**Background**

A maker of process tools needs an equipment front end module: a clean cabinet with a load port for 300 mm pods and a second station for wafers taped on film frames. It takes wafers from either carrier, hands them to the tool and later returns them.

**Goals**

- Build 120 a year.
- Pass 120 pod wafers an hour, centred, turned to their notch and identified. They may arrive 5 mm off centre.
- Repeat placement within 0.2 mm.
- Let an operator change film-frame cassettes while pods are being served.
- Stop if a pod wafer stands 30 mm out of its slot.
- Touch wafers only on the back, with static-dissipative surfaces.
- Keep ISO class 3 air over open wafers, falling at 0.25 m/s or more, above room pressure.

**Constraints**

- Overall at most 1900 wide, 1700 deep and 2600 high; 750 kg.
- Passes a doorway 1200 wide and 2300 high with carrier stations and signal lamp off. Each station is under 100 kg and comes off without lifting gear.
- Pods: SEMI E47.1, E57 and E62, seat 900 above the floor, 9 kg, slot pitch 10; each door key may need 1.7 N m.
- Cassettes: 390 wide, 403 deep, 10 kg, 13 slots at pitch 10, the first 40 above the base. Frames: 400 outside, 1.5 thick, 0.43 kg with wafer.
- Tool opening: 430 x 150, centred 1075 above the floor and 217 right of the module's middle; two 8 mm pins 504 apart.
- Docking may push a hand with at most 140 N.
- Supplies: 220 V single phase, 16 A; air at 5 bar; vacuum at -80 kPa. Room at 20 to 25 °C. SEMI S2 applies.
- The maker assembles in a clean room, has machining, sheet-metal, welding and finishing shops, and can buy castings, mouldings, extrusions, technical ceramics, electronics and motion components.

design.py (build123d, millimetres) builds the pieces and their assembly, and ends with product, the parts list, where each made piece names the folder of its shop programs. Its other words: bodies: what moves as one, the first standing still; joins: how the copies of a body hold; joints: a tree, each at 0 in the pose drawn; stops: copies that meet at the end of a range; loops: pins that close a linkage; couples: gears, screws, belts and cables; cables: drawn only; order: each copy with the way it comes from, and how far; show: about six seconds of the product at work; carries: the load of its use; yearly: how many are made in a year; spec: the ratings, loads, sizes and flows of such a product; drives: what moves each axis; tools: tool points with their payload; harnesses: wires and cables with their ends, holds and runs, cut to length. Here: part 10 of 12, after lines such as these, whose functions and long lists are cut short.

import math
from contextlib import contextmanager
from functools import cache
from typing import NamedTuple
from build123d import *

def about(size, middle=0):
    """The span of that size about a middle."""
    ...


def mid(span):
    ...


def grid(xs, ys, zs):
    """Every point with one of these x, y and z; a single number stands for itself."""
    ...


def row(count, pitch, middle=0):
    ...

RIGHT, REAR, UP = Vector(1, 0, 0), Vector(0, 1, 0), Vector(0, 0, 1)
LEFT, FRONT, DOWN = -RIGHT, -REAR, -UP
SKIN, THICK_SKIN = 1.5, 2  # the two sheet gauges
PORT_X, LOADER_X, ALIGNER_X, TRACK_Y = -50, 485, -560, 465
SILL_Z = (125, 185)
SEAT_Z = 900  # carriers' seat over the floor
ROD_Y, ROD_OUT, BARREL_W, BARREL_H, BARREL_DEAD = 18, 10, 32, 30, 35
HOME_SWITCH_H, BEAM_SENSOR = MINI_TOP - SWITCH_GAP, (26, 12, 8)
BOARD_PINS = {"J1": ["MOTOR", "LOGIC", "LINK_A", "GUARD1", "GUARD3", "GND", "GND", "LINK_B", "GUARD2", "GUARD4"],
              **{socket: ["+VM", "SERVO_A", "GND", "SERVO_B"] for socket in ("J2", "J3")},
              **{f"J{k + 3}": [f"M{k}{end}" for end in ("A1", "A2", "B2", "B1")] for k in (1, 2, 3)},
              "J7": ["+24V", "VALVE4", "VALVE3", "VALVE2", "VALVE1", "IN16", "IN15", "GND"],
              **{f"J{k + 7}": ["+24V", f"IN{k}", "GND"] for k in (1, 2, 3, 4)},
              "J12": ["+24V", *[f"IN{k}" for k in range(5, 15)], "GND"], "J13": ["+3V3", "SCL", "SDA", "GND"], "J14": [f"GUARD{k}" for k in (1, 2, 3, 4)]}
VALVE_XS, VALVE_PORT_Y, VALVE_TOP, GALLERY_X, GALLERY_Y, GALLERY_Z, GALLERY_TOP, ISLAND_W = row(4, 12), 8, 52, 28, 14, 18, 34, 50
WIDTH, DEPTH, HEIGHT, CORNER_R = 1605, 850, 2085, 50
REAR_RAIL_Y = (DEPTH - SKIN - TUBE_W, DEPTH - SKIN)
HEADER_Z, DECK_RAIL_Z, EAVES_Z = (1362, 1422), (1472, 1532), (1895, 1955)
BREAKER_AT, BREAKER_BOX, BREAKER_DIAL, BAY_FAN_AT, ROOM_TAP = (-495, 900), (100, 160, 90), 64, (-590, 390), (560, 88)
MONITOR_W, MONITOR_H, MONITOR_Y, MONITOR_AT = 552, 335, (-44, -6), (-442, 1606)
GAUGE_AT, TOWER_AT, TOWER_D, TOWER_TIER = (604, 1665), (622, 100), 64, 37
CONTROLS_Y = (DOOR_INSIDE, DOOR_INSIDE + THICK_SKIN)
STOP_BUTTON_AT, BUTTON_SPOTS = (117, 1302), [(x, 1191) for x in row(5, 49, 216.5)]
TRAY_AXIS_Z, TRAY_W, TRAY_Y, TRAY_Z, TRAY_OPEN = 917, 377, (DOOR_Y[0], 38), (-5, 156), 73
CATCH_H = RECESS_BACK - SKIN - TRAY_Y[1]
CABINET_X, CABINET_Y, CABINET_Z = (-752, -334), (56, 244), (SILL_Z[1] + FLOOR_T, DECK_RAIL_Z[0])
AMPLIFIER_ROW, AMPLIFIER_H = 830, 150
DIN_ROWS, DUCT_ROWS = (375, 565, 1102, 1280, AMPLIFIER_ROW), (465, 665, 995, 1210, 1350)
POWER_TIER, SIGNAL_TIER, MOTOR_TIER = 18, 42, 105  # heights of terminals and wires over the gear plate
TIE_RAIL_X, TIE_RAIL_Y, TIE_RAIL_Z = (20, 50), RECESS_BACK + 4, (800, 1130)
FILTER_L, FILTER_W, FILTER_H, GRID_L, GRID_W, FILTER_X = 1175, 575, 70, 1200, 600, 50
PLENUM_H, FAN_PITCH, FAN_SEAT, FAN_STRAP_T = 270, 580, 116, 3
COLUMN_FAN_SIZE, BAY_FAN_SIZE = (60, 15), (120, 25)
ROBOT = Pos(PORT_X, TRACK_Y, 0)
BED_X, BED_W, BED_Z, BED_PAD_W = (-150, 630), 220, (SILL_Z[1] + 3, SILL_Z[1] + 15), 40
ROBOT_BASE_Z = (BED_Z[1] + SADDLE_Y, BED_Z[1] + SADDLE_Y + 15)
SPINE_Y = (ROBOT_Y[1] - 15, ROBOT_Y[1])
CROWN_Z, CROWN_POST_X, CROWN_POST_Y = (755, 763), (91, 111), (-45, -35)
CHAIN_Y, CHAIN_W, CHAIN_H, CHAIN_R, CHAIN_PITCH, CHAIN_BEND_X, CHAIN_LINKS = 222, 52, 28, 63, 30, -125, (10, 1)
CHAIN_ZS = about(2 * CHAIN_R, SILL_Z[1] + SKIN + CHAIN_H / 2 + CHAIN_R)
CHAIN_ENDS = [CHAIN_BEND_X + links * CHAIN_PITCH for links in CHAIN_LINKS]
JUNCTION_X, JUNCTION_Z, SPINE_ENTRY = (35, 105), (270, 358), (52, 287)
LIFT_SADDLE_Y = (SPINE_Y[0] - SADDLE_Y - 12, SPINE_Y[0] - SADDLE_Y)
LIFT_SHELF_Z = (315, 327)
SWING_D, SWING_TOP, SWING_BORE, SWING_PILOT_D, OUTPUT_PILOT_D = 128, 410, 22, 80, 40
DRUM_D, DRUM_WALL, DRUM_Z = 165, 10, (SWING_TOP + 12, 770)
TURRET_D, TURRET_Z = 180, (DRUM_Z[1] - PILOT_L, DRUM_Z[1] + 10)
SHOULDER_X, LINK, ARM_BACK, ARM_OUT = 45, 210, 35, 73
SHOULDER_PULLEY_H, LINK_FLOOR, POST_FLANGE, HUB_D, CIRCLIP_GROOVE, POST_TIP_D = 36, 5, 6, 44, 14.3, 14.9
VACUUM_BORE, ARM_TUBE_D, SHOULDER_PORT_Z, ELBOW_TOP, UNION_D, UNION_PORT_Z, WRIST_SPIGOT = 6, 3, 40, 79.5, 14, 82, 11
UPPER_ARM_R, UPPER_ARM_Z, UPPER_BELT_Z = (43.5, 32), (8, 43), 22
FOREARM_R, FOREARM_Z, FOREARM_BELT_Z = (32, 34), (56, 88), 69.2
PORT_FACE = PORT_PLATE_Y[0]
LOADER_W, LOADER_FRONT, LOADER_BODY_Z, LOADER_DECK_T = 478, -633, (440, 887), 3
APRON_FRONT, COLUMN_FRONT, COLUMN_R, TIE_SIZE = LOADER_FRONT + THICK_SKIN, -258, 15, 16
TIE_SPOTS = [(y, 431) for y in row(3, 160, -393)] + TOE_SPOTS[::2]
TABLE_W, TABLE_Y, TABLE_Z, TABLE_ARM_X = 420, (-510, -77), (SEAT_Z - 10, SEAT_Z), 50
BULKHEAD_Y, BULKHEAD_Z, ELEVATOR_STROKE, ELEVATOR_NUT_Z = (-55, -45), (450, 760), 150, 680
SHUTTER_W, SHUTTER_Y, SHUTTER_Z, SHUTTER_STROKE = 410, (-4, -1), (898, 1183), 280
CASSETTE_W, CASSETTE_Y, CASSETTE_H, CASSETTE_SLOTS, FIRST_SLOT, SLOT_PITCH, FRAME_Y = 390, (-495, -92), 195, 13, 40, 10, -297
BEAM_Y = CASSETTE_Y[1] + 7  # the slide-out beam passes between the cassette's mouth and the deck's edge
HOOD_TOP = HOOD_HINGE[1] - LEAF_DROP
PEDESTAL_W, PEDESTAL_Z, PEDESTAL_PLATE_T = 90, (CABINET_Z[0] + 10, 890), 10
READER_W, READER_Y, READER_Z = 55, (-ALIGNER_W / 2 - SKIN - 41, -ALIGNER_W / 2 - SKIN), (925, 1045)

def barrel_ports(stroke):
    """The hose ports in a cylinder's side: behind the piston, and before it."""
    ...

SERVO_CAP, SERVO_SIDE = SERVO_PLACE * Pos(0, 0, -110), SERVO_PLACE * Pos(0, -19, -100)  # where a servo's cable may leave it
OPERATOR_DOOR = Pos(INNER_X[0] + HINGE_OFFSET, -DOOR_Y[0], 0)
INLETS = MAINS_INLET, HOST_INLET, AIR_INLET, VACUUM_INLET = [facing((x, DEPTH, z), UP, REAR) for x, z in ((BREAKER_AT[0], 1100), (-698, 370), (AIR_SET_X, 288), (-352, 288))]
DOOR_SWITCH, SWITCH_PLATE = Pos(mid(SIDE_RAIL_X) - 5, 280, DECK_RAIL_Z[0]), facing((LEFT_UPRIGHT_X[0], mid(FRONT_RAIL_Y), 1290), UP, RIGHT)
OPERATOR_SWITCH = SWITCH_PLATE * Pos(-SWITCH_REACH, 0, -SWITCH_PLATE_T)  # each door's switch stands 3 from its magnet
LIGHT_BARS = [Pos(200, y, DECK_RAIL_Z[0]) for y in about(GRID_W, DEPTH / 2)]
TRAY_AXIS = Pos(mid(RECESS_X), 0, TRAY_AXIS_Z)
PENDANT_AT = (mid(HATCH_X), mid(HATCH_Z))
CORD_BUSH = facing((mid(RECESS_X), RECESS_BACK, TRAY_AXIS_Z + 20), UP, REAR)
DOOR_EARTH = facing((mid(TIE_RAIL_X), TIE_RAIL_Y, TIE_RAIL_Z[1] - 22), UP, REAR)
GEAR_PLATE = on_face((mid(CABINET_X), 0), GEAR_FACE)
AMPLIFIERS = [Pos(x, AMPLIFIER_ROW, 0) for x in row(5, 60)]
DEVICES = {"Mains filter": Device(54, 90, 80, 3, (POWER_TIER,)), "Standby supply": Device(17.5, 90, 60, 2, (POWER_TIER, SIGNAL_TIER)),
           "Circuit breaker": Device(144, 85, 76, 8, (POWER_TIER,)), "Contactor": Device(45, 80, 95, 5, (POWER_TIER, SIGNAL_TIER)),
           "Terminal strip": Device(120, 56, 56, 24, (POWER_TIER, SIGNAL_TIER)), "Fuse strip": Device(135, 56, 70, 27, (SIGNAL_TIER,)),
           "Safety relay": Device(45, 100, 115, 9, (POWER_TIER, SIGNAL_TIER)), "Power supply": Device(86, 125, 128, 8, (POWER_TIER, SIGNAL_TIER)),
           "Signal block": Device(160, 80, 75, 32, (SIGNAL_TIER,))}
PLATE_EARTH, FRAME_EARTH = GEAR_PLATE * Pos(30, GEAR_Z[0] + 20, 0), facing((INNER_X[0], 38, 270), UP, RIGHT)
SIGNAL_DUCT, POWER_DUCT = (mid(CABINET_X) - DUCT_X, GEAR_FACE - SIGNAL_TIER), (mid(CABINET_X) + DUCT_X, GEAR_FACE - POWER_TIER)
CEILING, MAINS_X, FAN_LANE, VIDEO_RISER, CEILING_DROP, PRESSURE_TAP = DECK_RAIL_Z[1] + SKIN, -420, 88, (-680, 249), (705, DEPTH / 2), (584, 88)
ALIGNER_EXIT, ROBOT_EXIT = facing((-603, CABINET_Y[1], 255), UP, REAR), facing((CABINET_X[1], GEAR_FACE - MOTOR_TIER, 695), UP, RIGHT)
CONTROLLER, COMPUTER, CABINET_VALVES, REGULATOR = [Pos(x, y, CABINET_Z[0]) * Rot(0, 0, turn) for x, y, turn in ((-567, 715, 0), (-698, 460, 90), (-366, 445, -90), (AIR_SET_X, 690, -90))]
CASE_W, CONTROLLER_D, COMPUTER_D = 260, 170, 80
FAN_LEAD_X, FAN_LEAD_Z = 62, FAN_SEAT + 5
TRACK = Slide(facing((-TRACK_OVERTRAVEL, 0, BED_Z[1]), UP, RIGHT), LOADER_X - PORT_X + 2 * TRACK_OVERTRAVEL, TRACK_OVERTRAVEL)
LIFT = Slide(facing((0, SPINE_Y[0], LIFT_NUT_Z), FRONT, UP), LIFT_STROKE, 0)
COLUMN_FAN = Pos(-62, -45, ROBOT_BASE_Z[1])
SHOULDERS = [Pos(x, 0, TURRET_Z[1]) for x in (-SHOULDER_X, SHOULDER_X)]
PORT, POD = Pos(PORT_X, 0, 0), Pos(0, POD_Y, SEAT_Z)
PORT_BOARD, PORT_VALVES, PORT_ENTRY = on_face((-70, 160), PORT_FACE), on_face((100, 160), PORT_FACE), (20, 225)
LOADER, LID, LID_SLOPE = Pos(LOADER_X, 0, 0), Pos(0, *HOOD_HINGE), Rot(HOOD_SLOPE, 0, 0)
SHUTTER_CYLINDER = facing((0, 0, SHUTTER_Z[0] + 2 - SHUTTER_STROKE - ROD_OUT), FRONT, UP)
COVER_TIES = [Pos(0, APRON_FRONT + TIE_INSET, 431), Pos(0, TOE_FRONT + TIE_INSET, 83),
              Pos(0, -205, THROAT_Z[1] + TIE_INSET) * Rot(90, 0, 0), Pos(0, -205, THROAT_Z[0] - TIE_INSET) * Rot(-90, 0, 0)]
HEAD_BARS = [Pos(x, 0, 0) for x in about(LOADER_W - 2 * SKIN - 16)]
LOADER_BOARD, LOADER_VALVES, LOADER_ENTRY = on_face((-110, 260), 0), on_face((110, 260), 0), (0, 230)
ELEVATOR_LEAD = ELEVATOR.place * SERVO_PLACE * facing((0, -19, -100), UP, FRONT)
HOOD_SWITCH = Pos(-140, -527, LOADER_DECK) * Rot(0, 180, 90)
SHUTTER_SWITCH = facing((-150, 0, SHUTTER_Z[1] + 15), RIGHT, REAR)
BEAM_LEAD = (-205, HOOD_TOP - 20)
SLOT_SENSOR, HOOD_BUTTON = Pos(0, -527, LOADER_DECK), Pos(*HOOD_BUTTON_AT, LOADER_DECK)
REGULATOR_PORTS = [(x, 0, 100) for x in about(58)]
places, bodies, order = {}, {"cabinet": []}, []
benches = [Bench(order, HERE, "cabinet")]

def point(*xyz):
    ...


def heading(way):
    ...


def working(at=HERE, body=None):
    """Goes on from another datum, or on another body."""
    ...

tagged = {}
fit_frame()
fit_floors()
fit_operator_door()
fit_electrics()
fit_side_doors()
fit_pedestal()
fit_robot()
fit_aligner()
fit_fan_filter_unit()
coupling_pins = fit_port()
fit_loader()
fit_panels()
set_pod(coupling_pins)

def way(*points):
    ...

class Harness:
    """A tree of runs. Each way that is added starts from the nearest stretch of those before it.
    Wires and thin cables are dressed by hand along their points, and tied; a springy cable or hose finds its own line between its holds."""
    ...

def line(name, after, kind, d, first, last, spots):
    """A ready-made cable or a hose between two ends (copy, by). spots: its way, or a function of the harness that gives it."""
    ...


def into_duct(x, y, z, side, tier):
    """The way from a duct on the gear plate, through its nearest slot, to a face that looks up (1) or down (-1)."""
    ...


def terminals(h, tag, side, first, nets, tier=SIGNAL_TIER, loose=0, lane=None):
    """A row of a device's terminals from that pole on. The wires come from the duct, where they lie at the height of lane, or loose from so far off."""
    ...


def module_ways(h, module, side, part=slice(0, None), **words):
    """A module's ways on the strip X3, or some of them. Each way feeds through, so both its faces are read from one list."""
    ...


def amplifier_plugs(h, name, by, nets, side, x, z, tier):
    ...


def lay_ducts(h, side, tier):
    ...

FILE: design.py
TOP, FOOT, BAY_Z, SLOTTED_Z = 1, -1, CABINET_Z[0], SILL_Z[1] + SKIN
FAN_XS, FAN_Z = about(FAN_PITCH, FILTER_X), CEILING + FAN_LEAD_Z


def wire_mains():
    foot, top = about(BREAKER_BOX[1], BREAKER_AT[1])
    with Harness("Supply", "@rear panel", springy=True) as h:
        x, _, z = MAINS_INLET.position
        breaker = h.end("Q0", "Main breaker-1", "ferrule", "L N PE", *way(*grid(x, 775, (z, top))), row=heading(RIGHT), pitch=9)
        feed = h.end("feed", None, "open", "L N PE", *way((x, 775, z)), h.hold((x, DEPTH, z), REAR, by="Mains gland-1"), *way((x, DEPTH + 80, z)))
        h.cable("3x2.5 mains cable", feed, breaker, 16)
    with Harness("Cabinet feed", "@rear panel", springy=True) as h:
        x, wall = BREAKER_AT[0] + 20, REAR_RAIL_Y[1]
        inlet = terminals(h, "Z1", FOOT, 0, "L0 N0 PE", POWER_TIER, loose=105)
        breaker = h.end("Q0", "Main breaker-1", "ferrule", "L0 N0 PE", *way((MAINS_X, 270, 225), (MAINS_X, 305, BAY_Z + 5)), *h.ties("Bay floor-1", REAR, UP, 5, *grid(MAINS_X, (332, 477), BAY_Z)),
                        *way((MAINS_X, 590, BAY_Z + 5), (MAINS_X + 16, 630, BAY_Z + 5)), *h.ties("Bay floor-1", REAR, UP, 5, (MAINS_X + 16, 670, BAY_Z)),
                        *way((MAINS_X + 16, 750, BAY_Z + 8), (MAINS_X + 16, 750, 335), (x, wall - 5, 420)), *h.ties("Lower rear panel-1", UP, FRONT, 5, *grid(x, wall, (520, 660)), taped=True),
                        *way((x, wall - 5, 690), *grid(x, wall - 18, (750, foot))), row=heading(RIGHT), pitch=9)
        h.cable("3x2.5 mains cable", breaker, inlet, 16)
    with Harness("Mains", "Wiring duct-5") as h:
        def at(tag, side, first, nets):
            return terminals(h, tag, side, first, nets, POWER_TIER)

        lay_ducts(h, 1, POWER_TIER)
        filtered, main, bus = at("Z1", TOP, 0, "LF NF PE"), at("K3", FOOT, 3, "LF NF"), at("X1", TOP, 19, "LM NM PE")
        for a, b in ((filtered, main), (filtered, bus), (at("K3", TOP, 3, "LM NM"), bus)):
            h.wires("2.5 mm2 black", a, b, amps=12)
        h.wires("1.5 mm2 black", main, at("G2", FOOT, 0, "LF NF"))
        for k in (1, 2, 3, 4):
            h.wires("2.5 mm2 black", at("X1", TOP, 3 * k + 4, "LM NM"), at("Q1", FOOT, 2 * k - 2, "LM NM"), amps=5)
        earth, supply = at("X1", TOP, 1, "PE PE"), at("G1", FOOT, 1, "L3 N3 PE")
        amplifiers = amplifier_plugs(h, "mains", "pluggable 5.08 5", "L6 N6 L4 N4 PE", FOOT, 0, POWER_TIER, POWER_TIER)
        for a, b, amps in ((at("Q1", TOP, 0, "L1 N1"), at("K1", TOP, 3, "L1 N1"), 5), (at("K2", TOP, 3, "L6 N6"), amplifiers[0], 5),
                           (at("Q1", TOP, 2, "L2 N2"), terminals(h, "X1", TOP, 4, "L2 N2", lane=POWER_TIER), 1.6),
                           (at("Q1", TOP, 4, "L3 N3"), supply, 3.5), (at("Q1", TOP, 6, "L4 N4"), amplifiers[-1], 0.5), (earth, supply, 0), (earth, amplifiers[-1], 0)):
            h.wires("0.75 mm2 black", a, b, amps=amps)
        h.wires("0.75 mm2 black", *amplifiers, amps=4, only="L6 N6 PE")
        h.wires("0.75 mm2 black", *amplifiers, amps=0.4, only="L4 N4")
    with Harness("Contactor link", "Wiring duct-5") as h:
        lay_ducts(h, 1, POWER_TIER)
        h.wires("0.75 mm2 black", *[terminals(h, tag, FOOT, 3, "L5 N5", POWER_TIER) for tag in ("K1", "K2")], amps=5)
    with Harness("Plate earth", tagged["plate earth"]) as h:
        strip = terminals(h, "X1", FOOT, 2, "PE", POWER_TIER, loose=27)
        with working(PLATE_EARTH):
            h.wires("2.5 mm2 black", strip, h.end("plate", tagged["plate earth"], "ring M4", "PE", *way((-22, 0, 3), (0, 0, 0)), out=heading(LEFT), row=heading(UP)))
    with Harness("Frame earth", "@electrical cabinet") as h:
        strip = terminals(h, "X1", FOOT, 0, "PE", POWER_TIER, loose=70)
        with working(FRAME_EARTH):
            h.wires("2.5 mm2 black", strip, h.end("frame", tagged["frame earth"], "ring M4", "PE", *way((90, 0, 185), (0, -45, 40), (0, -45, 3), (0, 0, 0)), out=heading(FRONT), row=heading(UP)))
    for k, (name, fan_x, y, ties) in enumerate(zip(("Left fan", "Right fan"), FAN_XS, about(10, FAN_LANE)[::-1], (-230, row(4, 200, 50))), 1):
        with Harness(name, "@fan unit") as h:
            lay_ducts(h, 1, SIGNAL_TIER)
            x, lane, power, control = POWER_DUCT[0], CEILING + 4.7, "L2 N2 PE", f"SPEED{k} TACHO{k} GND"
            over_deck = [*way((-325, y, 1580), (-280, y, lane)), *h.ties("Ceiling deck-1", RIGHT, UP, 4.7, *grid(ties, y, CEILING))]
            entry, lead = fan_x + FAN_LEAD_X, fan_x + 30
            fan = h.end(f"M{k}", f"Fan stator-{k}", "lead", f"{power} {control}", *way((x, SIGNAL_DUCT[1], 1400), (x, y, 1435), (x, y, 1580)), *over_deck,
                        *way((entry, y, lane), (entry, y, FAN_Z), (entry, DEPTH / 2 - 145, FAN_Z), (lead, DEPTH / 2 - 110, FAN_Z)),
                        *h.ties(f"Fan stator-{k}", REAR, UP, 5, (lead, DEPTH / 2 - 80, CEILING + FAN_SEAT), after=f"Fan stator-{k}"), *way((lead, DEPTH / 2 - 35, FAN_Z)))
            h.cable("3x0.75 mains cable", terminals(h, "X1", TOP, 7 + 6 * k, power), fan, 0.8)
            h.cable("3x0.25 screened cable", terminals(h, "A1", TOP, 21 + 3 * k, control), fan)


def wire_supplies(h):
    """24 V: the fused ways, the safety relay with its contactors, and the bus. Gives the ends that other wires go on from."""
    ends = {net: terminals(h, "X2", TOP, 3 * k, net + " GND") for k, net in enumerate("24V_PC 24V_ROBOT 24V_SCREEN 24V_IO 24V_SAFE LOGIC 24V_MOTOR 24V_LOADER 24V_BRAKE".split())}
    relay = terminals(h, "K0", TOP, 0, "24V_SAFE GND TEST1 TEST2 STOP1 STOP2 DOOR5 DOOR6 START")
    ends["K0 out"] = outputs = terminals(h, "K0", FOOT, 0, "COIL1 COIL2 STO READY MODE CHECK GND DUMP GND")
    guards, contacts = (terminals(h, "K0", FOOT, first, nets, POWER_TIER) for first, nets in ((0, GUARD_NETS), (7, "24V_LOADER LOADER_MOTOR")))
    first_in, first_out = terminals(h, "K1", TOP, 0, "COIL1 CHECK 24V_MOTOR"), terminals(h, "K1", FOOT, 0, "GND MIRROR MOTOR1")
    second_in, second_out = terminals(h, "K2", FOOT, 0, "GND MIRROR MOTOR1"), terminals(h, "K2", TOP, 0, "COIL2 RESET MOTOR")
    loader, port, aligner = (module_ways(h, module, TOP, slice(0, 4)) for module in MODULE_WAYS)
    links = [module_ways(h, module, TOP, slice(4, 6)) for module in MODULE_WAYS]
    chain, *doors = (terminals(h, "X4", FOOT, first, nets) for first, nets in SAFETY_WAYS)
    block_in = terminals(h, "A1", TOP, 0, "24V_IO GND READY MODE")
    brakes = amplifier_plugs(h, "control", "pluggable 3.81 3", "24V_BRAKE GND STO", TOP, 0, POWER_TIER, SIGNAL_TIER)
    for a, b, nets, amps in ((ends["24V_MOTOR"], first_in, "24V_MOTOR", 5.5), (first_out, second_in, "MOTOR1", 5.5), (second_out, port, "MOTOR", 5.5),
                             (ends["24V_MOTOR"], port, "GND", 5.5), (port, aligner, "MOTOR GND", 1.5),
                             (ends["24V_LOADER"], contacts, "24V_LOADER", 4), (contacts, loader, "LOADER_MOTOR", 4), (ends["24V_LOADER"], loader, "GND", 4)):
        h.wires("0.75 mm2 red", a, b, amps=amps, only=nets)
    h.wires("0.5 mm2 red", loader, port, aligner, amps=1, only="LOGIC")
    for run in ((ends["LOGIC"], loader), (ends["24V_SAFE"], relay), (ends["24V_IO"], block_in)):
        h.wires("0.5 mm2 red", *run, amps=1.5)
    h.wires("0.5 mm2 red", ends["24V_BRAKE"], *brakes, amps=1.3, only="24V_BRAKE GND")
    h.wires("0.5 mm2 orange", outputs, *brakes, only="STO")
    for a, b, nets in ((outputs, first_in, ""), (outputs, second_out, ""), (outputs, block_in, "READY MODE"), (outputs, first_out, ""), (first_out, second_in, "MIRROR GND"),
                       (second_out, chain, ""), (module_ways(h, "loader", TOP, slice(6, 10)), guards, "")):
        h.wires("0.5 mm2 orange", a, b, only=nets)
    h.wires("0.5 mm2 orange", relay, chain, *doors, relay)
    h.wires("0.25 mm2 white", terminals(h, "A1", FOOT, 18, "LINK_A LINK_B"), *links)  # a twisted pair
    bus_in, bus_out = (amplifier_plugs(h, name, "RJ45", "", TOP, x, SIGNAL_TIER, SIGNAL_TIER) for name, x in (("in", -12), ("out", 12)))
    with working(GEAR_PLATE):
        last = h.end("A1 bus", tagged["A1"], "RJ45", "", *into_duct(45, DIN_ROWS[2] - DEVICES["Signal block"].height / 2, SIGNAL_TIER, FOOT, SIGNAL_TIER))
    for a, b in zip(bus_out, [*bus_in[1:], last]):
        h.cable(PATCH_CORD, a, b, d=PATCH_D)
    return {**ends, "bus": bus_in[0]}


PATCH_CORD, PATCH_D = "Cat6 slim patch cord", 3.8
MODULE_NETS, ISLAND_NETS = "MOTOR GND LOGIC GND LINK_A LINK_B", " ".join(BOARD_PINS["J7"])
GUARD_NETS = " ".join(BOARD_PINS["J14"])  # two safe outputs of the hood's lock, and two contacts of the shutter's switch

# Strip X3: each module's first way, tier and nets. Strip X4: the first way and nets of the stop and reset buttons, and of each door's switch
MODULE_WAYS = {"loader": (2, SIGNAL_TIER, f"LOADER_{MODULE_NETS} {GUARD_NETS}"), "port": (16, SIGNAL_TIER, MODULE_NETS), "aligner": (15, POWER_TIER, MODULE_NETS)}
SAFETY_WAYS = [(0, "TEST1 STOP1 TEST2 STOP2 RESET START"), (6, "TEST1 DOOR1 TEST2 DOOR2"), (12, "DOOR1 DOOR3 DOOR2 DOOR4"), (18, "DOOR3 DOOR5 DOOR4 DOOR6")]
ISLAND_PLUG = [(0, -ISLAND_W / 2 - 46, 18), (0, -ISLAND_W / 2, 18)]


def wire_bay(h, ends):
    """From the cabinet's back along the bay's floor: computer, robot controller and valves."""
    x, lane, across, riser = SIGNAL_DUCT[0], -470, 292, 550
    side, front = COMPUTER.position.X + COMPUTER_D / 2, CONTROLLER.position.Y - CONTROLLER_D / 2
    h.lay(*way((*SIGNAL_DUCT, 232), (x, across, 232), (-660, across, BAY_Z + 11)), *h.ties("Bay floor-1", RIGHT, UP, 10, (-540, across, BAY_Z)), *way((lane, across, BAY_Z + 10)),
          *h.ties("Bay floor-1", REAR, UP, 10, (lane, 370, BAY_Z), taped=True), *h.ties("Bay floor-1", REAR, UP, 9, (lane, 505, BAY_Z)), *way((lane, riser, BAY_Z + 9), (lane, riser, 390)))
    computer = h.end("computer", "Computer-1", "pluggable 3.81 2", "24V_PC GND", *way((-600, across, 260), (-600, 350, 260), (side, 350, 260)))
    usb = h.end("computer USB", "Computer-1", "USB-A", "", *way((-600, 390, 260), (side, 390, 260)))
    power, bus, pendant = (h.end("controller " + name, "Robot controller-1", by, nets, *way((lane, riser, z), (lane, front, z)))
                           for name, by, nets, z in (("supply", "pluggable 3.81 2", "24V_ROBOT GND", 255), ("bus", "RJ45", "", 285), ("pendant", "M12 8", "", 318)))
    h.cable("2x0.75 cable", ends["24V_PC"], computer, 3.8)
    h.cable("2x0.75 cable", ends["24V_ROBOT"], power, 2.5)
    h.cable(PATCH_CORD, bus, ends["bus"], d=PATCH_D)
    nets = "24V_IO CHUCK_VACUUM FORK_VACUUM PINS FRAME_VACUUM AIR_OK VACUUM_OK GND"
    with working(CABINET_VALVES):
        valves = h.end("valves", "Valve island-1", "M12 8", nets, *way((0, -104, 10), *ISLAND_PLUG))
    h.cable("8x0.14 cable", terminals(h, "A1", FOOT, 6, nets + " -"), valves)
    back = COMPUTER.position.Y + CASE_W / 2
    lead = [*way((lane, riser, 353), (lane, back + 3, 353), (-600, back + 3, 353), (-650, back + 3, BAY_Z + 140)), *h.ties("Computer-1", LEFT, REAR, 3, (-680, back, BAY_Z + 140), taped=True)]
    with working(REGULATOR):
        h.cable("2x0.25 cable", ends["K0 out"], h.end("dump valve", "Air regulator-1", "M8 3", "DUMP - GND", *lead, *way((97, 0, 140), (15, 0, 140))))
    return usb, pendant


def wire_operator_door(h, usb, pendant):
    """One bundle in spiral wrap rises beside the hinges, and twists as the door opens."""
    x, y, z = mid(TIE_RAIL_X), TIE_RAIL_Y + 15, 1150
    wall = CABINET_X[0] + THICK_SKIN
    h.lay(*way((*SIGNAL_DUCT, 280), (wall + 8, 75, 280)), *h.ties("Electrical cabinet-1", UP, RIGHT, 8, (wall, 75, 420)))
    panel = terminals(h, "A1", TOP, 5, "24V_IO GND ON_LAMP OFF_LAMP RESET_LAMP LIGHT")
    standby, coil, hold_on = terminals(h, "G2", TOP, 0, "EMO EMO_RETURN"), terminals(h, "K3", TOP, 0, "EMO_COIL"), terminals(h, "K3", FOOT, 0, "EMO_RETURN EMO_HOLD")
    pendant_nets = "TEST1 TEST2 PENDANT_STOP1 PENDANT_STOP2 ENABLE1 ENABLE2"
    enabling, mode = terminals(h, "K0", TOP, 0, pendant_nets, POWER_TIER), terminals(h, "K0", TOP, 7, "AUTO TEACH", POWER_TIER)
    chain, earth = terminals(h, "X4", TOP, *SAFETY_WAYS[0]), terminals(h, "X1", TOP, 2, "PE")
    start = way((wall + 8, 75, 420))
    with working(OPERATOR_DOOR):
        h.lay(*start, *h.loop(468, *way((85, 75, 635))), *h.ties("Tie rail-1", UP, REAR, 8, *grid(x, TIE_RAIL_Y, (850, 1030))), *way((x, y + 5, 1085), (x, y + 5, z), (340, y + 5, z)))
        for name, spot, nets in zip(("On button", "Off button", "Reset button", "Light button", "Mode switch"), BUTTON_SPOTS,
                                    ("EMO_HOLD EMO_COIL ON_LAMP GND", "EMO_OFF EMO_HOLD OFF_LAMP GND", "RESET START RESET_LAMP GND", "24V_IO LIGHT", "24V_IO AUTO TEACH")):
            h.end(name, name + "-1", "solder", nets, *way((spot[0], y + 5, spot[1]), (spot[0], CONTROLS_Y[0] + 36, spot[1])), row=heading(RIGHT), pitch=4)
        for name, net in zip(("On button", "Off button", "Reset button", "Light button"), h.nets[panel][2:]):
            h.wires("0.5 mm2 flex violet", panel, name, only=net)
        h.wires("0.5 mm2 flex violet", mode, "Mode switch")
        h.wires("0.5 mm2 flex red", panel, "Light button", "Mode switch", only="24V_IO")
        h.wires("0.5 mm2 flex red", panel, "On button", "Off button", "Reset button", only="GND")
        u, v = STOP_BUTTON_AT
        h.end("stop", "Stop button-1", "screw", "TEST1 STOP1 TEST2 STOP2 EMO EMO_OFF", *way((75, y + 5, z + 90), (u, y + 5, v), (u, CONTROLS_Y[0] + 40, v)), row=heading(RIGHT), pitch=3)
        h.wires("0.5 mm2 flex orange", "stop", chain, "Reset button")
        h.wires("0.5 mm2 flex yellow", hold_on, standby, "stop", "Off button", "On button", coil, amps=0.25)
        h.wires("0.5 mm2 flex yellow", "On button", hold_on, amps=0.25)  # K3's own contact, bridged to its coil, holds it in
        u, v = PENDANT_AT
        data, contacts = (h.end("pendant " + name, "Pendant socket-1", "JST ZH 6", nets, *way((u + side * 25, y + 5, z + 60), (u + side * 8, 95, v), (u + side * 4, CONTROLS_Y[1] + CATCH_H + 26, v)),
                                row=heading(UP), keyed="label") for name, nets, side in (("data", "", 1), ("contacts", pendant_nets, -1)))
        h.cable("6x0.14 flex cable", pendant, data, d=4.8)
        h.cable("6x0.14 flex cable", enabling, contacts, d=4.8)
        z = DOOR_EARTH.position.Z
        h.wires("2.5 mm2 flex black", earth, h.end("door earth", tagged["door earth"], "ring M4", "PE", *way((x + 40, y, 1070), (x + 40, TIE_RAIL_Y + 3, z), (x, TIE_RAIL_Y, z)),
                                                   out=heading(RIGHT), row=heading(REAR)))
        u, back, v = CORD_BUSH.position
        grip = [*way((x + 60, y + 15, v), (u, y + 15, v)), h.hold(tuple(point(u, back, v)), heading(FRONT), by="Cord grommet-1")]
        with working(TRAY_AXIS * Rot(TRAY_OPEN, 0, 0)):
            keyboard = h.end("keyboard", "Keyboard-1", "lead", "", *grip, *h.loop(135, *way((45, 30, -8), (90, 16, 15))), *way((90, 16, 30)))
    h.cable("USB cable", usb, keyboard, d=3.4)


def door_switch(h, number, *spots):
    first, nets = SAFETY_WAYS[number]
    h.cable("4x0.25 cable", terminals(h, "X4", TOP, first, nets + " -"), h.end(f"S{number}", f"Door switch-{number}", "screw", nets, *way(*spots), row=heading(UP), pitch=3))


def wire_attic(h, ends):
    """Up through the ceiling deck, along its front, and down again at its right end."""
    (x, y), lane, (drop_x, drop_y), under = SIGNAL_DUCT, 60, CEILING_DROP, DECK_RAIL_Z[0] - 15
    h.lay(*way((x, y, 1590), (x, lane, 1590), (-650, lane, CEILING + 9)),
          *[h.ties("Ceiling deck-1", RIGHT, UP, lift, (at, lane, CEILING))[0] for at, lift in ((-580, 9), (-340, 8.5), (-80, 8), (200, 8), (480, 7.5))], *way((drop_x, lane, CEILING + 6)),
          *h.ties("Ceiling deck-1", REAR, UP, 5.5, *grid(drop_x, (170, 310), CEILING)), *way((drop_x, 340, CEILING + 5.5), (drop_x, 380, 1580), (drop_x, drop_y, 1580), (drop_x, drop_y, under)))
    u, v, w = OPERATOR_SWITCH.position
    roof, wall = CABINET_Z[1] - THICK_SKIN, CABINET_X[1] - THICK_SKIN
    door_switch(h, 1, (x, y, 1400), (x + 50, 150, roof - 3), *h.ties("Electrical cabinet-1", RIGHT, DOWN, 3, *grid((-600, -440), 150, roof), taped=True), (wall - 3, 150, roof - 3),
                *h.ties("Electrical cabinet-1", DOWN, LEFT, 3, (wall, 150, 1380), taped=True), (wall - 3, 150, w), *grid(u - 12, (90, v + 12.5), w))
    u, v, _ = DOOR_SWITCH.position
    door_switch(h, 2, (x, v, 1505), (x, v, under), (u + 12.5, v, under))
    bar_end = LIGHT_BARS[0].position.X + 450
    for name, first, nets, bar in (("Ioniser", 0, "IONISE ION_ALARM GND", LIGHT_BARS[0]), ("Light bar", 4, "LIGHT_ON GND", LIGHT_BARS[1])):
        end = h.end(name, name + "-1", "spring", nets, *way((drop_x, drop_y, under), (drop_x, bar.position.Y, under), (bar_end, bar.position.Y, under)), row=heading(REAR), pitch=3.5)
        h.cable(f"{len(nets.split())}x0.25 cable", terminals(h, "A1", FOOT, first, nets), end, 0.5)
    door_switch(h, 3, (drop_x, DEPTH - v, under), (-u - 12.5, DEPTH - v, under))
    u, v = MONITOR_AT
    h.cable("2x0.5 cable", ends["24V_SCREEN"], h.end("monitor", "Monitor-1", "pluggable 3.81 2", "24V_SCREEN GND", *way((u - 10, lane, v - 10), (u - 10, MONITOR_Y[1], v - 10))), 1.3)
    u, v = GAUGE_AT
    nets = "24V_IO PRESSURE GND"
    h.cable("3x0.25 screened cable", terminals(h, "A1", TOP, 21, nets), h.end("gauge", "Pressure gauge-1", "M8 3", nets, *way((u, lane, 1570), (u, 100, v - 25), (u, 35, v - 25))))
    nets, riser = "RED YELLOW GREEN BUZZER GND", 670
    tower = h.end("tower", "Tower body-1", "spring", nets, *way((riser, lane, 1570), (riser, SKIN + 3, 1640)), *h.ties("Front panel-1", UP, REAR, 3, *grid(riser, SKIN, (1720, 1900)), taped=True),
                  *way((riser, SKIN + 3, 1940), (*TOWER_AT, 2010), (*TOWER_AT, HEIGHT - 14)), row=heading(RIGHT), pitch=3.5)
    h.cable("5x0.25 cable", terminals(h, "A1", TOP, 14, nets), tower)


def wire_controls():
    with Harness("Fuse feed", "Wiring duct-5") as h:
        lay_ducts(h, -1, SIGNAL_TIER)
        h.wires("6 mm2 red", terminals(h, "G1", TOP, 3, "24V GND"), terminals(h, "X2", FOOT, 19, "24V - GND"), amps=24)
    with Harness("Control", "@roof", "spiral", root="X1 top 3b") as h:
        lay_ducts(h, -1, SIGNAL_TIER)
        ends = wire_supplies(h)
        wire_operator_door(h, *wire_bay(h, ends))
        wire_attic(h, ends)
    (x, y, _), (u, v), z = COMPUTER.position, MONITOR_AT, HOST_INLET.position.Z
    riser, back = VIDEO_RISER[0], CABINET_Y[1]
    line("Video", "@front panel", "USB-C video and touch cable", 5, ("Computer-1", "USB-C"), ("Monitor-1", "USB-C"),
         lambda h: [*way((riser, y - CASE_W / 2, z), (riser, back + 3, z)), *h.ties("Electrical cabinet-1", UP, REAR, 3, *grid(riser, back, row(4, 280, 990))),
                    *way((riser, back + 3, 1600), (riser, 180, 1600), (riser, 140, CEILING + 3), (riser, 90, CEILING + 3)), *h.ties("Ceiling deck-1", RIGHT, UP, 3, *grid((-620, -500), 90, CEILING)),
                    *way((u + 10, 90, CEILING + 3), (u + 10, 90, v + 10), (u + 10, MONITOR_Y[1], v + 10))])
    lane, camera = riser - 30, TRACK_Y + mid(READER_Y)
    line("Reader link", "@aligner cover", PATCH_CORD, PATCH_D, ("Computer-1", "RJ45"), ("Wafer reader-1", "RJ45"),
         lambda h: [*way((lane, y - CASE_W / 2, z), (lane, back + 2.5, z)), *h.ties("Electrical cabinet-1", UP, REAR, 2.5, *grid(lane, back, (570, 700))),
                    *way((lane, back + 2.5, 740), *grid(ALIGNER_X, camera, (830, READER_Z[0])))])
    (tap_x, tap_y), level = PRESSURE_TAP, GAUGE_AT[1]
    line("Pressure tap", "@front panel", "PU hose 6x4", 6, ("Pressure gauge-1", "fitting"), ("Ceiling deck-1", "fitting"),
         way(*grid(tap_x, (47, tap_y), level), (tap_x, tap_y, CEILING)))
    nipple = 2 * GAUGE_AT[0] - tap_x
    line("Room tap", "@roof", "PU hose 6x4", 6, ("Pressure gauge-1", "fitting"), ("Roof-1", "fitting"),
         way(*grid(nipple, (47, ROOM_TAP[1]), level), (nipple, ROOM_TAP[1], level + 90), (*ROOM_TAP, 1900), (*ROOM_TAP, HEIGHT - SKIN)))
    with Harness("Bay fan", "@rear panel") as h:
        (u, v), wall = BAY_FAN_AT, REAR_RAIL_Y[1] - 12
        outlet = h.end("controller", "Robot controller-1", "JST XH 2", "24V_ROBOT GND", *way(*grid(u, (wall, CONTROLLER.position.Y + CONTROLLER_D / 2), 280)))
        h.wires("AWG24 PTFE red", outlet, h.end("fan", "Bay fan frame-1", "lead", "24V_ROBOT GND", *way(*grid(u, wall, (280, v - BAY_FAN_SIZE[0] / 2)))), amps=0.2)
    line("Host link", "@rear panel", PATCH_CORD, PATCH_D, ("Computer-1", "RJ45"), ("Host socket-1", "RJ45"), way(*grid(x, (y + CASE_W / 2, 700, DEPTH - 26), z)))
    line("Robot link", "Computer-1", PATCH_CORD, PATCH_D, ("Computer-1", "RJ45"), ("Robot controller-1", "RJ45"),
         way((x + COMPUTER_D / 2, 560, 260), (-590, 560, 260), (-590, CONTROLLER.position.Y - CONTROLLER_D / 2, 260)))


def gallery(place, outlet, air, height):
    """The way out of a valve island's air or vacuum gallery, at its inlet or its outlet."""
    with working(place):
        return way(*grid(GALLERY_X if outlet else -GALLERY_X, GALLERY_Y if air else -GALLERY_Y, (GALLERY_TOP, height)))


def over_floor(h, y, d, start, end, *ties):
    """Along a bar of the slotted floor, and tied to it."""
    lift = d / 2 + 0.3
    return [*way((start, y, SLOTTED_Z + lift)), *h.ties("Slotted floor-1", RIGHT, UP, lift, *grid(ties, y, SLOTTED_Z)), *way((end, y, SLOTTED_Z + lift))]


def wire_modules():
    """Feeds, air and vacuum of the modules. Those of the pod port and the loader pass the holes in their plates side by side."""
    (left, right), (low, high) = about(12, PORT_X + PORT_ENTRY[0]), about(12, PORT_ENTRY[1])
    (feed_x, air_x), z, y = about(12, LOADER_X + LOADER_ENTRY[0]), LOADER_ENTRY[1], SIGNAL_DUCT[1]
    with Harness("Port feed", "@pod port", springy=True) as h:
        strip = module_ways(h, "port", FOOT, loose=101)
        plug = h.socket(2, "J1", 75, *way((-305, y, 246)), *over_floor(h, 134, 8.4, -250, left, -200), *way((left, 70, low), (left, -73, low)))
        h.cable("6x0.75 screened cable, twisted pairs", plug, strip, 4)
    with Harness("Loader feed", "@loader", springy=True) as h:
        strip = module_ways(h, "loader", FOOT, loose=113)
        plug = h.socket(3, "J1", 120, *way((-305, y, 234)), *over_floor(h, 200, 10.6, -250, feed_x, -200, 70, 340), *way((feed_x, 90, z), (feed_x, -128, z)))
        h.cable("10x0.75 screened cable, twisted pairs", plug, strip, 4, {"LOADER_MOTOR": "MOTOR"})
    with Harness("Aligner feed", "Control board-1", springy=True) as h:
        strip = module_ways(h, "aligner", FOOT, loose=92)
        (x, _, level), side = ALIGNER_EXIT.position, ALIGNER_X - PEDESTAL_W / 2
        plug = h.socket(1, "J1", 75, *way((x, 300, level), (x, 330, 340), (side - 4.5, TRACK_Y, 420)), *h.ties("Pedestal-1", UP, LEFT, 4.5, *grid(side, TRACK_Y, (510, 620))),
                        *way((side - 4.5, TRACK_Y, 670), (side - 10, TRACK_Y + 128, 700)))
        h.cable("6x0.75 screened cable, twisted pairs", plug, strip, 1.5)
    cabinet, port, loader = ((f"Valve island-{k}", "fitting") for k in (1, 2, 3))
    inlet, outlet = ((REGULATOR * Pos(p)).position for p in REGULATOR_PORTS)
    inside, level, vacuum_x = DEPTH - 20, REGULATOR_PORTS[0][2], VACUUM_INLET.position.X
    line("Air inlet", "@rear panel", "PU hose 8x5", 8, ("Bulkhead union-1", "fitting"), ("Air regulator-1", "fitting"), way(*grid(inlet.X, (inside, 780, inlet.Y), inlet.Z)))
    line("Vacuum inlet", "@rear panel", "PU hose 8x5", 8, ("Bulkhead union-2", "fitting"), cabinet,
         [*way(*grid(vacuum_x, (inside, 610), inlet.Z)), *gallery(CABINET_VALVES, False, False, level)[::-1]])
    face, over = CONTROLLER.position.Y - CONTROLLER_D / 2, 333
    supply = gallery(CABINET_VALVES, False, True, over - BAY_Z)[::-1]
    line("Air supply", "Air regulator-1", "PU hose 6x4", 6, ("Air regulator-1", "fitting"), cabinet,
         lambda h: [*way(outlet, (outlet.X, face - 6, outlet.Z)), *h.ties("Robot controller-1", RIGHT, FRONT, 3.3, (-670, face, outlet.Z), (-510, face, over), taped=True),
                    *way((supply[0][0], face - 3.3, over)), *supply])
    for name, air, height, x, lane, hole, depth in (("Port air", True, 85, -305, 156, (right, low), 75), ("Port vacuum", False, 100, -290, 178, (left, high), 110)):
        start = gallery(CABINET_VALVES, True, air, height)
        line(name, "@pod port", "PU hose 6x4", 6, cabinet, port,
             lambda h: [*start, *way((x, *start[1][1:]), (x, lane, start[1][2])), *over_floor(h, lane, 6, x + 70, hole[0], -170),
                        *way((hole[0], 110, hole[1]), (hole[0], PORT_FACE - depth, hole[1])), *gallery(PORT * PORT_VALVES, False, air, depth)[::-1]])
    line("Loader air", "@loader", "PU hose 6x4", 6, port, loader,
         lambda h: [*gallery(PORT * PORT_VALVES, True, True, 92), *way((right, PORT_FACE - 92, high), (right, 134, high)), *over_floor(h, 134, 6, 50, air_x, 120, 340),
                    *way((air_x, 70, z), (air_x, -75, z)), *gallery(LOADER * LOADER_VALVES, False, True, 75)[::-1]])


def up_to_deck(h, lane, place):
    """The way over the loader's tie bars and up its front to a sensor on the deck."""
    (x, y, deck), wall, over = place.position, APRON_FRONT, TIE_SPOTS[2][1] + TIE_SIZE / 2
    return [*way((lane, -90, 340), (lane, -90, over + 2.5)),
            *[h.ties(f"Tie bar-{len(COVER_TIES) + k + 1}", FRONT, UP, 2.5, (lane, TIE_SPOTS[k][0], over), taped=True)[0] for k in (2, 1, 0)], *way((lane, wall + 2.5, over + 2.5)),
            *h.ties("Loader front-1", UP, REAR, 2.5, *grid(lane, wall, (540, 660, 780)), taped=True), *way((lane, wall + 2.5, 830), (x, y, 830), (x, y, deck))]


def wire_loader_guards(h):
    """The hood's lock, the shutter's switch, the slide-out beam and the valves. The lock takes the fourth valve output."""
    side, bar, (hole_x, hole_z), under = THICK_SKIN - LOADER_W / 2, HEAD_BARS[0].position.X + 8, BEAM_LEAD, HOOD_TOP - 12
    (x, _, z), level = SHUTTER_SWITCH.position, under - BEAM_SENSOR[2] / 2
    h.lay(*way((-56, -55, 318), (-208, -55, 318), (-208, -30, 470), (side + 2, -30, 500)), *h.ties("Loader side-1", UP, RIGHT, 2, *grid(side, -30, (540, 670, 800)), taped=True),
          *way((side + 2, -30, 830), (-211, -20, 865), (-211, -20, 905), (bar + 2, -17, 935)), *h.ties("Head bar-1", UP, RIGHT, 2, *grid(bar, -17, (980, 1130)), taped=True), *way((bar + 2, -17, z)))
    shutter = h.end("shutter", "Door switch-4", "lead", "+24V GUARD3 GUARD4", *way((bar + 2, -17, z), (x - 30, -17, z)))
    beam = h.end("beam", "Hood beam sensor-1", "lead", " ".join(BOARD_PINS["J10"]), *way((bar + 2, -17, z), (hole_x, -30, hole_z), (hole_x, BEAM_Y, hole_z), (-180, BEAM_Y, under - 1.5)),
                 *h.ties("Hood top-1", RIGHT, DOWN, 1.5, *grid((-160, -60), BEAM_Y, under), taped=True), *way((-45, BEAM_Y, under - 1.5), *grid((-30, -BEAM_SENSOR[0] / 2), BEAM_Y, level)))
    lock = h.end("lock", "Hood lock-1", "M8 6", "+24V GND GUARD1 GUARD2 VALVE4 IN4", *up_to_deck(h, HOOD_SWITCH.position.X, HOOD_SWITCH))
    signal, supply, safe, outputs = (h.socket(3, reference, 55) for reference in ("J10", "J11", "J14", "J7"))
    for a, b in ((signal, beam), (supply, lock), (supply, shutter), (safe, lock), (safe, shutter)):
        h.wires("AWG26 PTFE white", a, b, amps=0.2)
    h.wires("AWG26 PTFE white", outputs, lock, only="VALVE4")
    with working(LOADER_VALVES):
        valves = h.end("valves", "Valve island-3", "M12 8", ISLAND_NETS.replace("VALVE4", "-"), *way((-70, 6, 55), (-70, -95, 18), (0, -95, 18), ISLAND_PLUG[1]))
    h.cable("8x0.14 cable", outputs, valves)


def wire_loader():
    with working(LOADER):
        with Harness("Elevator motor", "Valve island-3", springy=True) as h:
            x, y, z = ELEVATOR_LEAD.position
            back = BULKHEAD_Y[1]
            motor = h.end("motor", "Port servo case-2", "lead", "+VM GND SERVO_A SERVO_B", *way((-120, back + 4, 385)),
                          *h.ties("Bulkhead-1", UP, REAR, 4, (-120, back, 462)), *way((-120, back + 4, 490), (x, -15, z), (x, y, z)))
            h.cable("4x0.5 screened cable, twisted pairs", h.socket(3, "J2", 85, *way((-120, back + 4, 385))), motor, 3)
        with Harness("Loader guards", "@hood frame") as h:
            wire_loader_guards(h)
        with Harness("Shutter switches", "Hood button-1") as h:
            plug = h.socket(3, "J12", 30)
            h.cable("4x0.14 cable", plug, h.end("switches", "Shutter barrel-1", "lead", "+24V IN5 IN6 GND", *way((-70, -ROD_Y, 345), (-BARREL_W / 2, -ROD_Y, 345))))
            h.cable("2x0.14 cable", plug, h.end("button", "Hood button-1", "JST PH 2", "+24V IN7", *way((-70, -ROD_Y, 345), (-70, -60, 362), (-160, -60, 362)), *up_to_deck(h, -160, HOOD_BUTTON)[1:]))
        bar = TIE_SPOTS[2]
        over, arm = bar[1] + TIE_SIZE / 2, 5 - TABLE_ARM_X
        with Harness("Slot sensor", "Slot sensor-1") as h:
            sensor = h.end("sensor", "Slot sensor-1", "lead", " ".join(BOARD_PINS["J9"]), *up_to_deck(h, -128, SLOT_SENSOR))
            h.cable("3x0.14 cable", h.socket(3, "J9", 82, *way((-128, -90, 340))), sensor)
        with Harness("Table sensor", "Slot sensor-1") as h:
            seat = h.end("seat", "Seat sensor-4", "lead", "+24V IN1", *way((-110, -90, 340), (-110, -110, over + 2), (-90, bar[0], over + 2)), *h.ties("Tie bar-7", RIGHT, UP, 2, (-30, bar[0], over)),
                         *h.loop(330, *way((25, -265, 490), (-15, -255, 610))), *h.ties("Table arm-1", REAR, RIGHT, 2, (arm, -150, 660)),
                         *way((arm + 2, -130, 660)), *h.ties("Table arm-1", UP, RIGHT, 2, (arm, -130, 780)), *way((arm + 2, -130, 875)),
                         *h.ties("Table arm-1", FRONT, RIGHT, 2, (arm, -220, 875)), *way((arm + 2, -250, 875), (arm + 2, FRAME_Y, 850), (0, FRAME_Y, 850), (0, FRAME_Y, SEAT_Z - 22)))
            h.cable("2x0.14 robot cable", h.socket(3, "J8", 82, *way((-110, -90, 340))), seat)
        for name, side, depth, spots in (("Shutter up", 1, 85, [(60, -ROD_Y)]), ("Shutter down", -1, 105, [(70, -105, 370), (60, -ROD_Y, 430), (60, -ROD_Y)])):
            port = (SHUTTER_CYLINDER * Pos(barrel_ports(SHUTTER_STROKE)[side < 0])).position
            with working(LOADER_VALVES):
                start = way(*grid(VALVE_XS[0], side * VALVE_PORT_Y, (VALVE_TOP, depth)))
            line(name, "Valve island-3", "PU hose 4x2.5", 4, ("Valve island-3", "fitting"), ("Shutter barrel-1", "fitting"), [*start, *way(*spots[:-1], (*spots[-1], port.Z), port)])


MOTOR_PLUG, MOTOR_WIRE, SIGNAL_WIRE, HOSE, FINE_HOSE = "Micro-Fit 2x3", "AWG24 PTFE 600 V black", "AWG28 PTFE white", "PU hose 4x2.5", "PU hose 3x2"


def motor_nets(k):
    """Power and feedback of the robot's axes share one cable each; track and lift have brakes."""
    return f"U{k} V{k} W{k} PE DSL{k}A DSL{k}B" + f" BRAKE{k}A BRAKE{k}B" * (k < 3)


def valve_port(h, island, valve, side, height, *spots):
    """A valve's outlet; its hose comes down from that height."""
    with working(benches[-1].datum.inverse() * places["Valve island"][island - 1]):
        return h.end(f"Y{valve}{'A' if side > 0 else 'B'}", f"Valve island-{island}", "fitting", "", *spots, *way(*grid(VALVE_XS[valve - 1], side * VALVE_PORT_Y, (height, VALVE_TOP))))


def wire_robot_feed():
    """From the amplifiers down the cabinet's side, along the back of the bed, and through the energy chain."""
    (wall, y, z), lane, floor = ROBOT_EXIT.position, 137, SLOTTED_Z + 10
    with Harness("Robot feed", "Energy chain-1", breakout=45) as h:
        h.lay(*way((mid(CABINET_X) + AMPLIFIERS[0].position.X, y, z), (-270, y, z), (wall + 10, 215, 590)), *h.ties("Electrical cabinet-1", UP, RIGHT, 10, *grid(wall, 215, (540, 440))),
              *way((wall + 10, 215, 390), (-250, 280, 300), (-250, 320, floor)), *h.ties("Slotted floor-1", REAR, UP, 10, *grid(-250, (380, 530), SLOTTED_Z), taped=True))
        with working(GEAR_PLATE):
            amplifiers = [h.end(f"T{k} motor", f"Servo amplifier-{k}", "pluggable 3.81 8", motor_nets(k), *way(*grid(p.position.X, (z, AMPLIFIER_ROW - AMPLIFIER_H / 2), MOTOR_TIER)),
                                row=heading(RIGHT), keyed="label") for k, p in enumerate(AMPLIFIERS, 1)]
        valves = [valve_port(h, 1, k, 1, 280 - BAY_Z, *way((-250, 500, floor), (-290, CABINET_VALVES.position.Y - VALVE_XS[k - 1], 280))) for k in (2, 4)]
        with working(ROBOT):
            (fixed, moving), (low, high) = (end + 20 for end in CHAIN_ENDS), CHAIN_ZS
            level = high - CHAIN_H / 2 + 10
            h.lay(*way((-250 - PORT_X, lane, floor)), *h.ties("Slotted floor-1", RIGHT, UP, 10, *grid(row(3, 160, 30), lane, SLOTTED_Z)), *way((290, lane, floor), (290, CHAIN_Y, low)),
                  h.hold(tuple(point(fixed, CHAIN_Y, low)), heading(LEFT), tie="Energy chain-1"),
                  *h.chain(round(fixed + moving - 2 * CHAIN_BEND_X + math.pi * CHAIN_R), *way(*grid(CHAIN_BEND_X - CHAIN_R, CHAIN_Y, CHAIN_ZS))),
                  *h.ties("Chain bracket-1", LEFT, UP, 10, (moving, CHAIN_Y, high - CHAIN_H / 2)))
            sockets = [h.end(name, "Junction box-1", by, nets, *way((moving, CHAIN_Y, level), (moving + 14, CHAIN_Y + u / 10, level + v / 10), (moving + 45, CHAIN_Y + u, level + v), (JUNCTION_X[0], CHAIN_Y + u, level + v)), keyed="coded")
                       for name, by, nets, (u, v, _) in [*[(f"X{k + 10}", "M17 9", motor_nets(k), spot) for k, spot in enumerate(grid(about(28), about(28), 0), 2)],
                                                         ("wafer union", "fitting", "", (0, 0, 0)), ("frame union", "fitting", "", (0, 29, 0))]]
            u, v, w = (TRACK.place * SERVO_CAP).position
            track = h.end("track", "Servo case-1", "lead", motor_nets(1), *way((290, lane, floor), (340, lane, SLOTTED_Z + 4)),
                          *h.ties("Slotted floor-1", RIGHT, UP, 4, *grid((390, 560), lane, SLOTTED_Z)), *way((700, lane, SLOTTED_Z + 8), (700, v, BED_Z[1] + 5)),
                          *h.ties("Track bed-1", LEFT, UP, 4, *grid((580, 440, 300, 160), v, BED_Z[1]), taped=True), *way((u + 70, v, BED_Z[1] + 4), (u + 25, v, w), (u, v, w)))
        for amplifier, motor in zip(amplifiers, (track, *sockets)):
            h.cable(f"{len(h.nets[motor])}x0.34 screened robot cable, twisted pairs", amplifier, motor, 1.1)
        for valve, union in zip(valves, sockets[-2:]):
            h.cable(HOSE, valve, union, d=4)

def wire_robot():
    """Fine wires in a braid arch over beside the drum, and twist up through the swing drive's bore."""
    with working(ROBOT):
        x, y, z = (LIFT.place * SERVO_SIDE).position
        with Harness("Lift motor", "Junction box-1", springy=True) as h:
            motor = h.end("lift", "Servo case-2", "lead", motor_nets(2), *way((x, 222, z), (x, SPINE_Y[1] + 2, z + 1), (x, y, z)), out=heading(REAR))
            box = h.end("box", "Junction box-1", "spring", motor_nets(2), *way(*grid(mid(JUNCTION_X), 222, (z + 30, JUNCTION_Z[1]))), row=heading(RIGHT), pitch=2.5)
            h.cable("8x0.34 screened cable, twisted pairs", box, motor, 1.1)
        with Harness("Robot", "@turret", "braid") as h:
            (x, z), post, base, under = SPINE_ENTRY, mid(CROWN_POST_X), ROBOT_BASE_Z[1], LIFT_SHELF_Z[0]
            first = h.ties("Robot base-1", FRONT, UP, 4.5, (x, 105, base), taped=True)
            box = h.end("box", "Junction box-1", "lead", " ".join(map(motor_nets, (3, 4, 5))) + " BRAKE2A BRAKE2B", *first, *way((x, 120, base + 4.5), *grid(x, (148, SPINE_Y[1]), z)))
            h.lay(*first, *way((x, 80, base + 4.5), (post, 45, base + 4.5)), *h.ties("Robot base-1", FRONT, UP, 4.5, (post, 12, base)),
                  *way((post, CROWN_POST_Y[1] + 4.5, base + 4.5)), *h.ties("Crown post-1", UP, REAR, 4.5, *grid(post, CROWN_POST_Y[1], (320, 410, 495))),
                  *h.loop(385, *way((post, -30, 560), (95, 80, 560))), *h.ties("Lift saddle-1", DOWN, FRONT, 4.5, (95, LIFT_SADDLE_Y[0], 325)),
                  *way((95, LIFT_SADDLE_Y[0] - 4.5, 288), (50, 75, 298), (0, 80, under - 4.5)))
            tie = h.ties("Lift shelf-1", FRONT, DOWN, 4.5, (0, 52, under))
            h.lay(*way((0, 80, under - 4.5)), *tie)
            motors = [h.end("swing", "Swing drive case-1", MOTOR_PLUG, motor_nets(3), *tie, *way((0, 36, under - 4.5), (-30, 20, under - 2)),
                            *h.ties("Lift shelf-1", FRONT, DOWN, 2, (-30, -25, under), taped=True), *way((-30, -60, under - 2), (0, -90, under - 2), *grid(0, (-90, -SWING_D / 2), 350)), row=heading(RIGHT))]
            wall, foot = h.ties("Drum-1", UP, RIGHT, 4, (DRUM_WALL - DRUM_D / 2, 0, 600), taped=True), TURRET_Z[1] - 122
            h.lay(*tie, *h.loop(362, *way((0, 24, under - 14), (-2, 0, under - 10), (-3, 0, 450), (DRUM_WALL - DRUM_D / 2 + 4, 0, 560))), *wall)
            for k, shoulder in enumerate(SHOULDERS, 1):
                motors.append(h.end(f"arm {k}", f"Arm drive case-{k}", MOTOR_PLUG, motor_nets(k + 3), *wall, *way(*grid(shoulder.position.X, 13, (foot - 28, foot))), keyed="label"))
                rise = way((DRUM_WALL - DRUM_D / 2 + 4, -k, 610), *grid(shoulder.position.X, 0, (foot - 17 * k, foot)))
                h.cable(HOSE, box, h.end(f"vacuum {k}", f"Arm drive case-{k}", "fitting", "", *wall, *rise), d=4)
            u, v, _ = COLUMN_FAN.position
            fan = h.end("fan", "Column fan frame-1", "JST PH 2", "BRAKE2A BRAKE2B", *way((x, 80, base + 4.5), (30, 45, base + 1.5)), *h.ties("Robot base-1", LEFT, UP, 1.5, (-20, 45, base), taped=True),
                        *way((u, 45, base + 1.5), *grid(u, (15, v + COLUMN_FAN_SIZE[0] / 2), base + 7)))
            h.wires("AWG26 PTFE red", box, fan)  # it runs whenever the lift's brake is released
            for motor in motors:
                h.wires(MOTOR_WIRE, box, motor, amps=1.1, only=" ".join(h.nets[motor][:4]))
                h.wires(SIGNAL_WIRE, box, motor, only=" ".join(h.nets[motor][4:]))  # a twisted pair
    for name, link, first, last, start, level in (("Upper arm tube", "Upper arm", "Shoulder shaft", "Elbow post", (20, 0, SHOULDER_PORT_Z), UPPER_ARM_Z[0]),
                                                  ("Forearm tube", "Forearm", "Rotary union", "Wrist post", (UNION_D / 2, 0, UNION_PORT_Z), FOREARM_Z[0])):
        floor = level + LINK_FLOOR + POST_FLANGE / 2
        for k, place in enumerate(places[link], 1):
            with working(place):
                line(f"{name} {k}", f"Belt idler-{2 * k - 1}" if link == "Upper arm" else f"{first}-{k}", FINE_HOSE, ARM_TUBE_D, (f"{first}-{k}", "fitting"), (f"{last}-{k}", "fitting"),
                     way(start, (60, -8, start[2]), (140, -8, floor), (LINK - 17, 0, floor)))


def barrel_ends(h, copy, place, stroke, reach, nets, via=lambda z: []):
    """A cylinder's two hoses and the lead of its switches, which come from so far off its side."""
    (x, y, rear), (_, _, front) = barrel_ports(stroke)
    with working(place):
        return [h.end(f"{copy} {name}", copy, by, own, *way(*via(z), (x - reach, y, z), (x, y, z)))
                for name, by, own, z in (("out", "fitting", "", rear), ("in", "fitting", "", front), ("switches", "lead", nets, mid((rear, front))))]
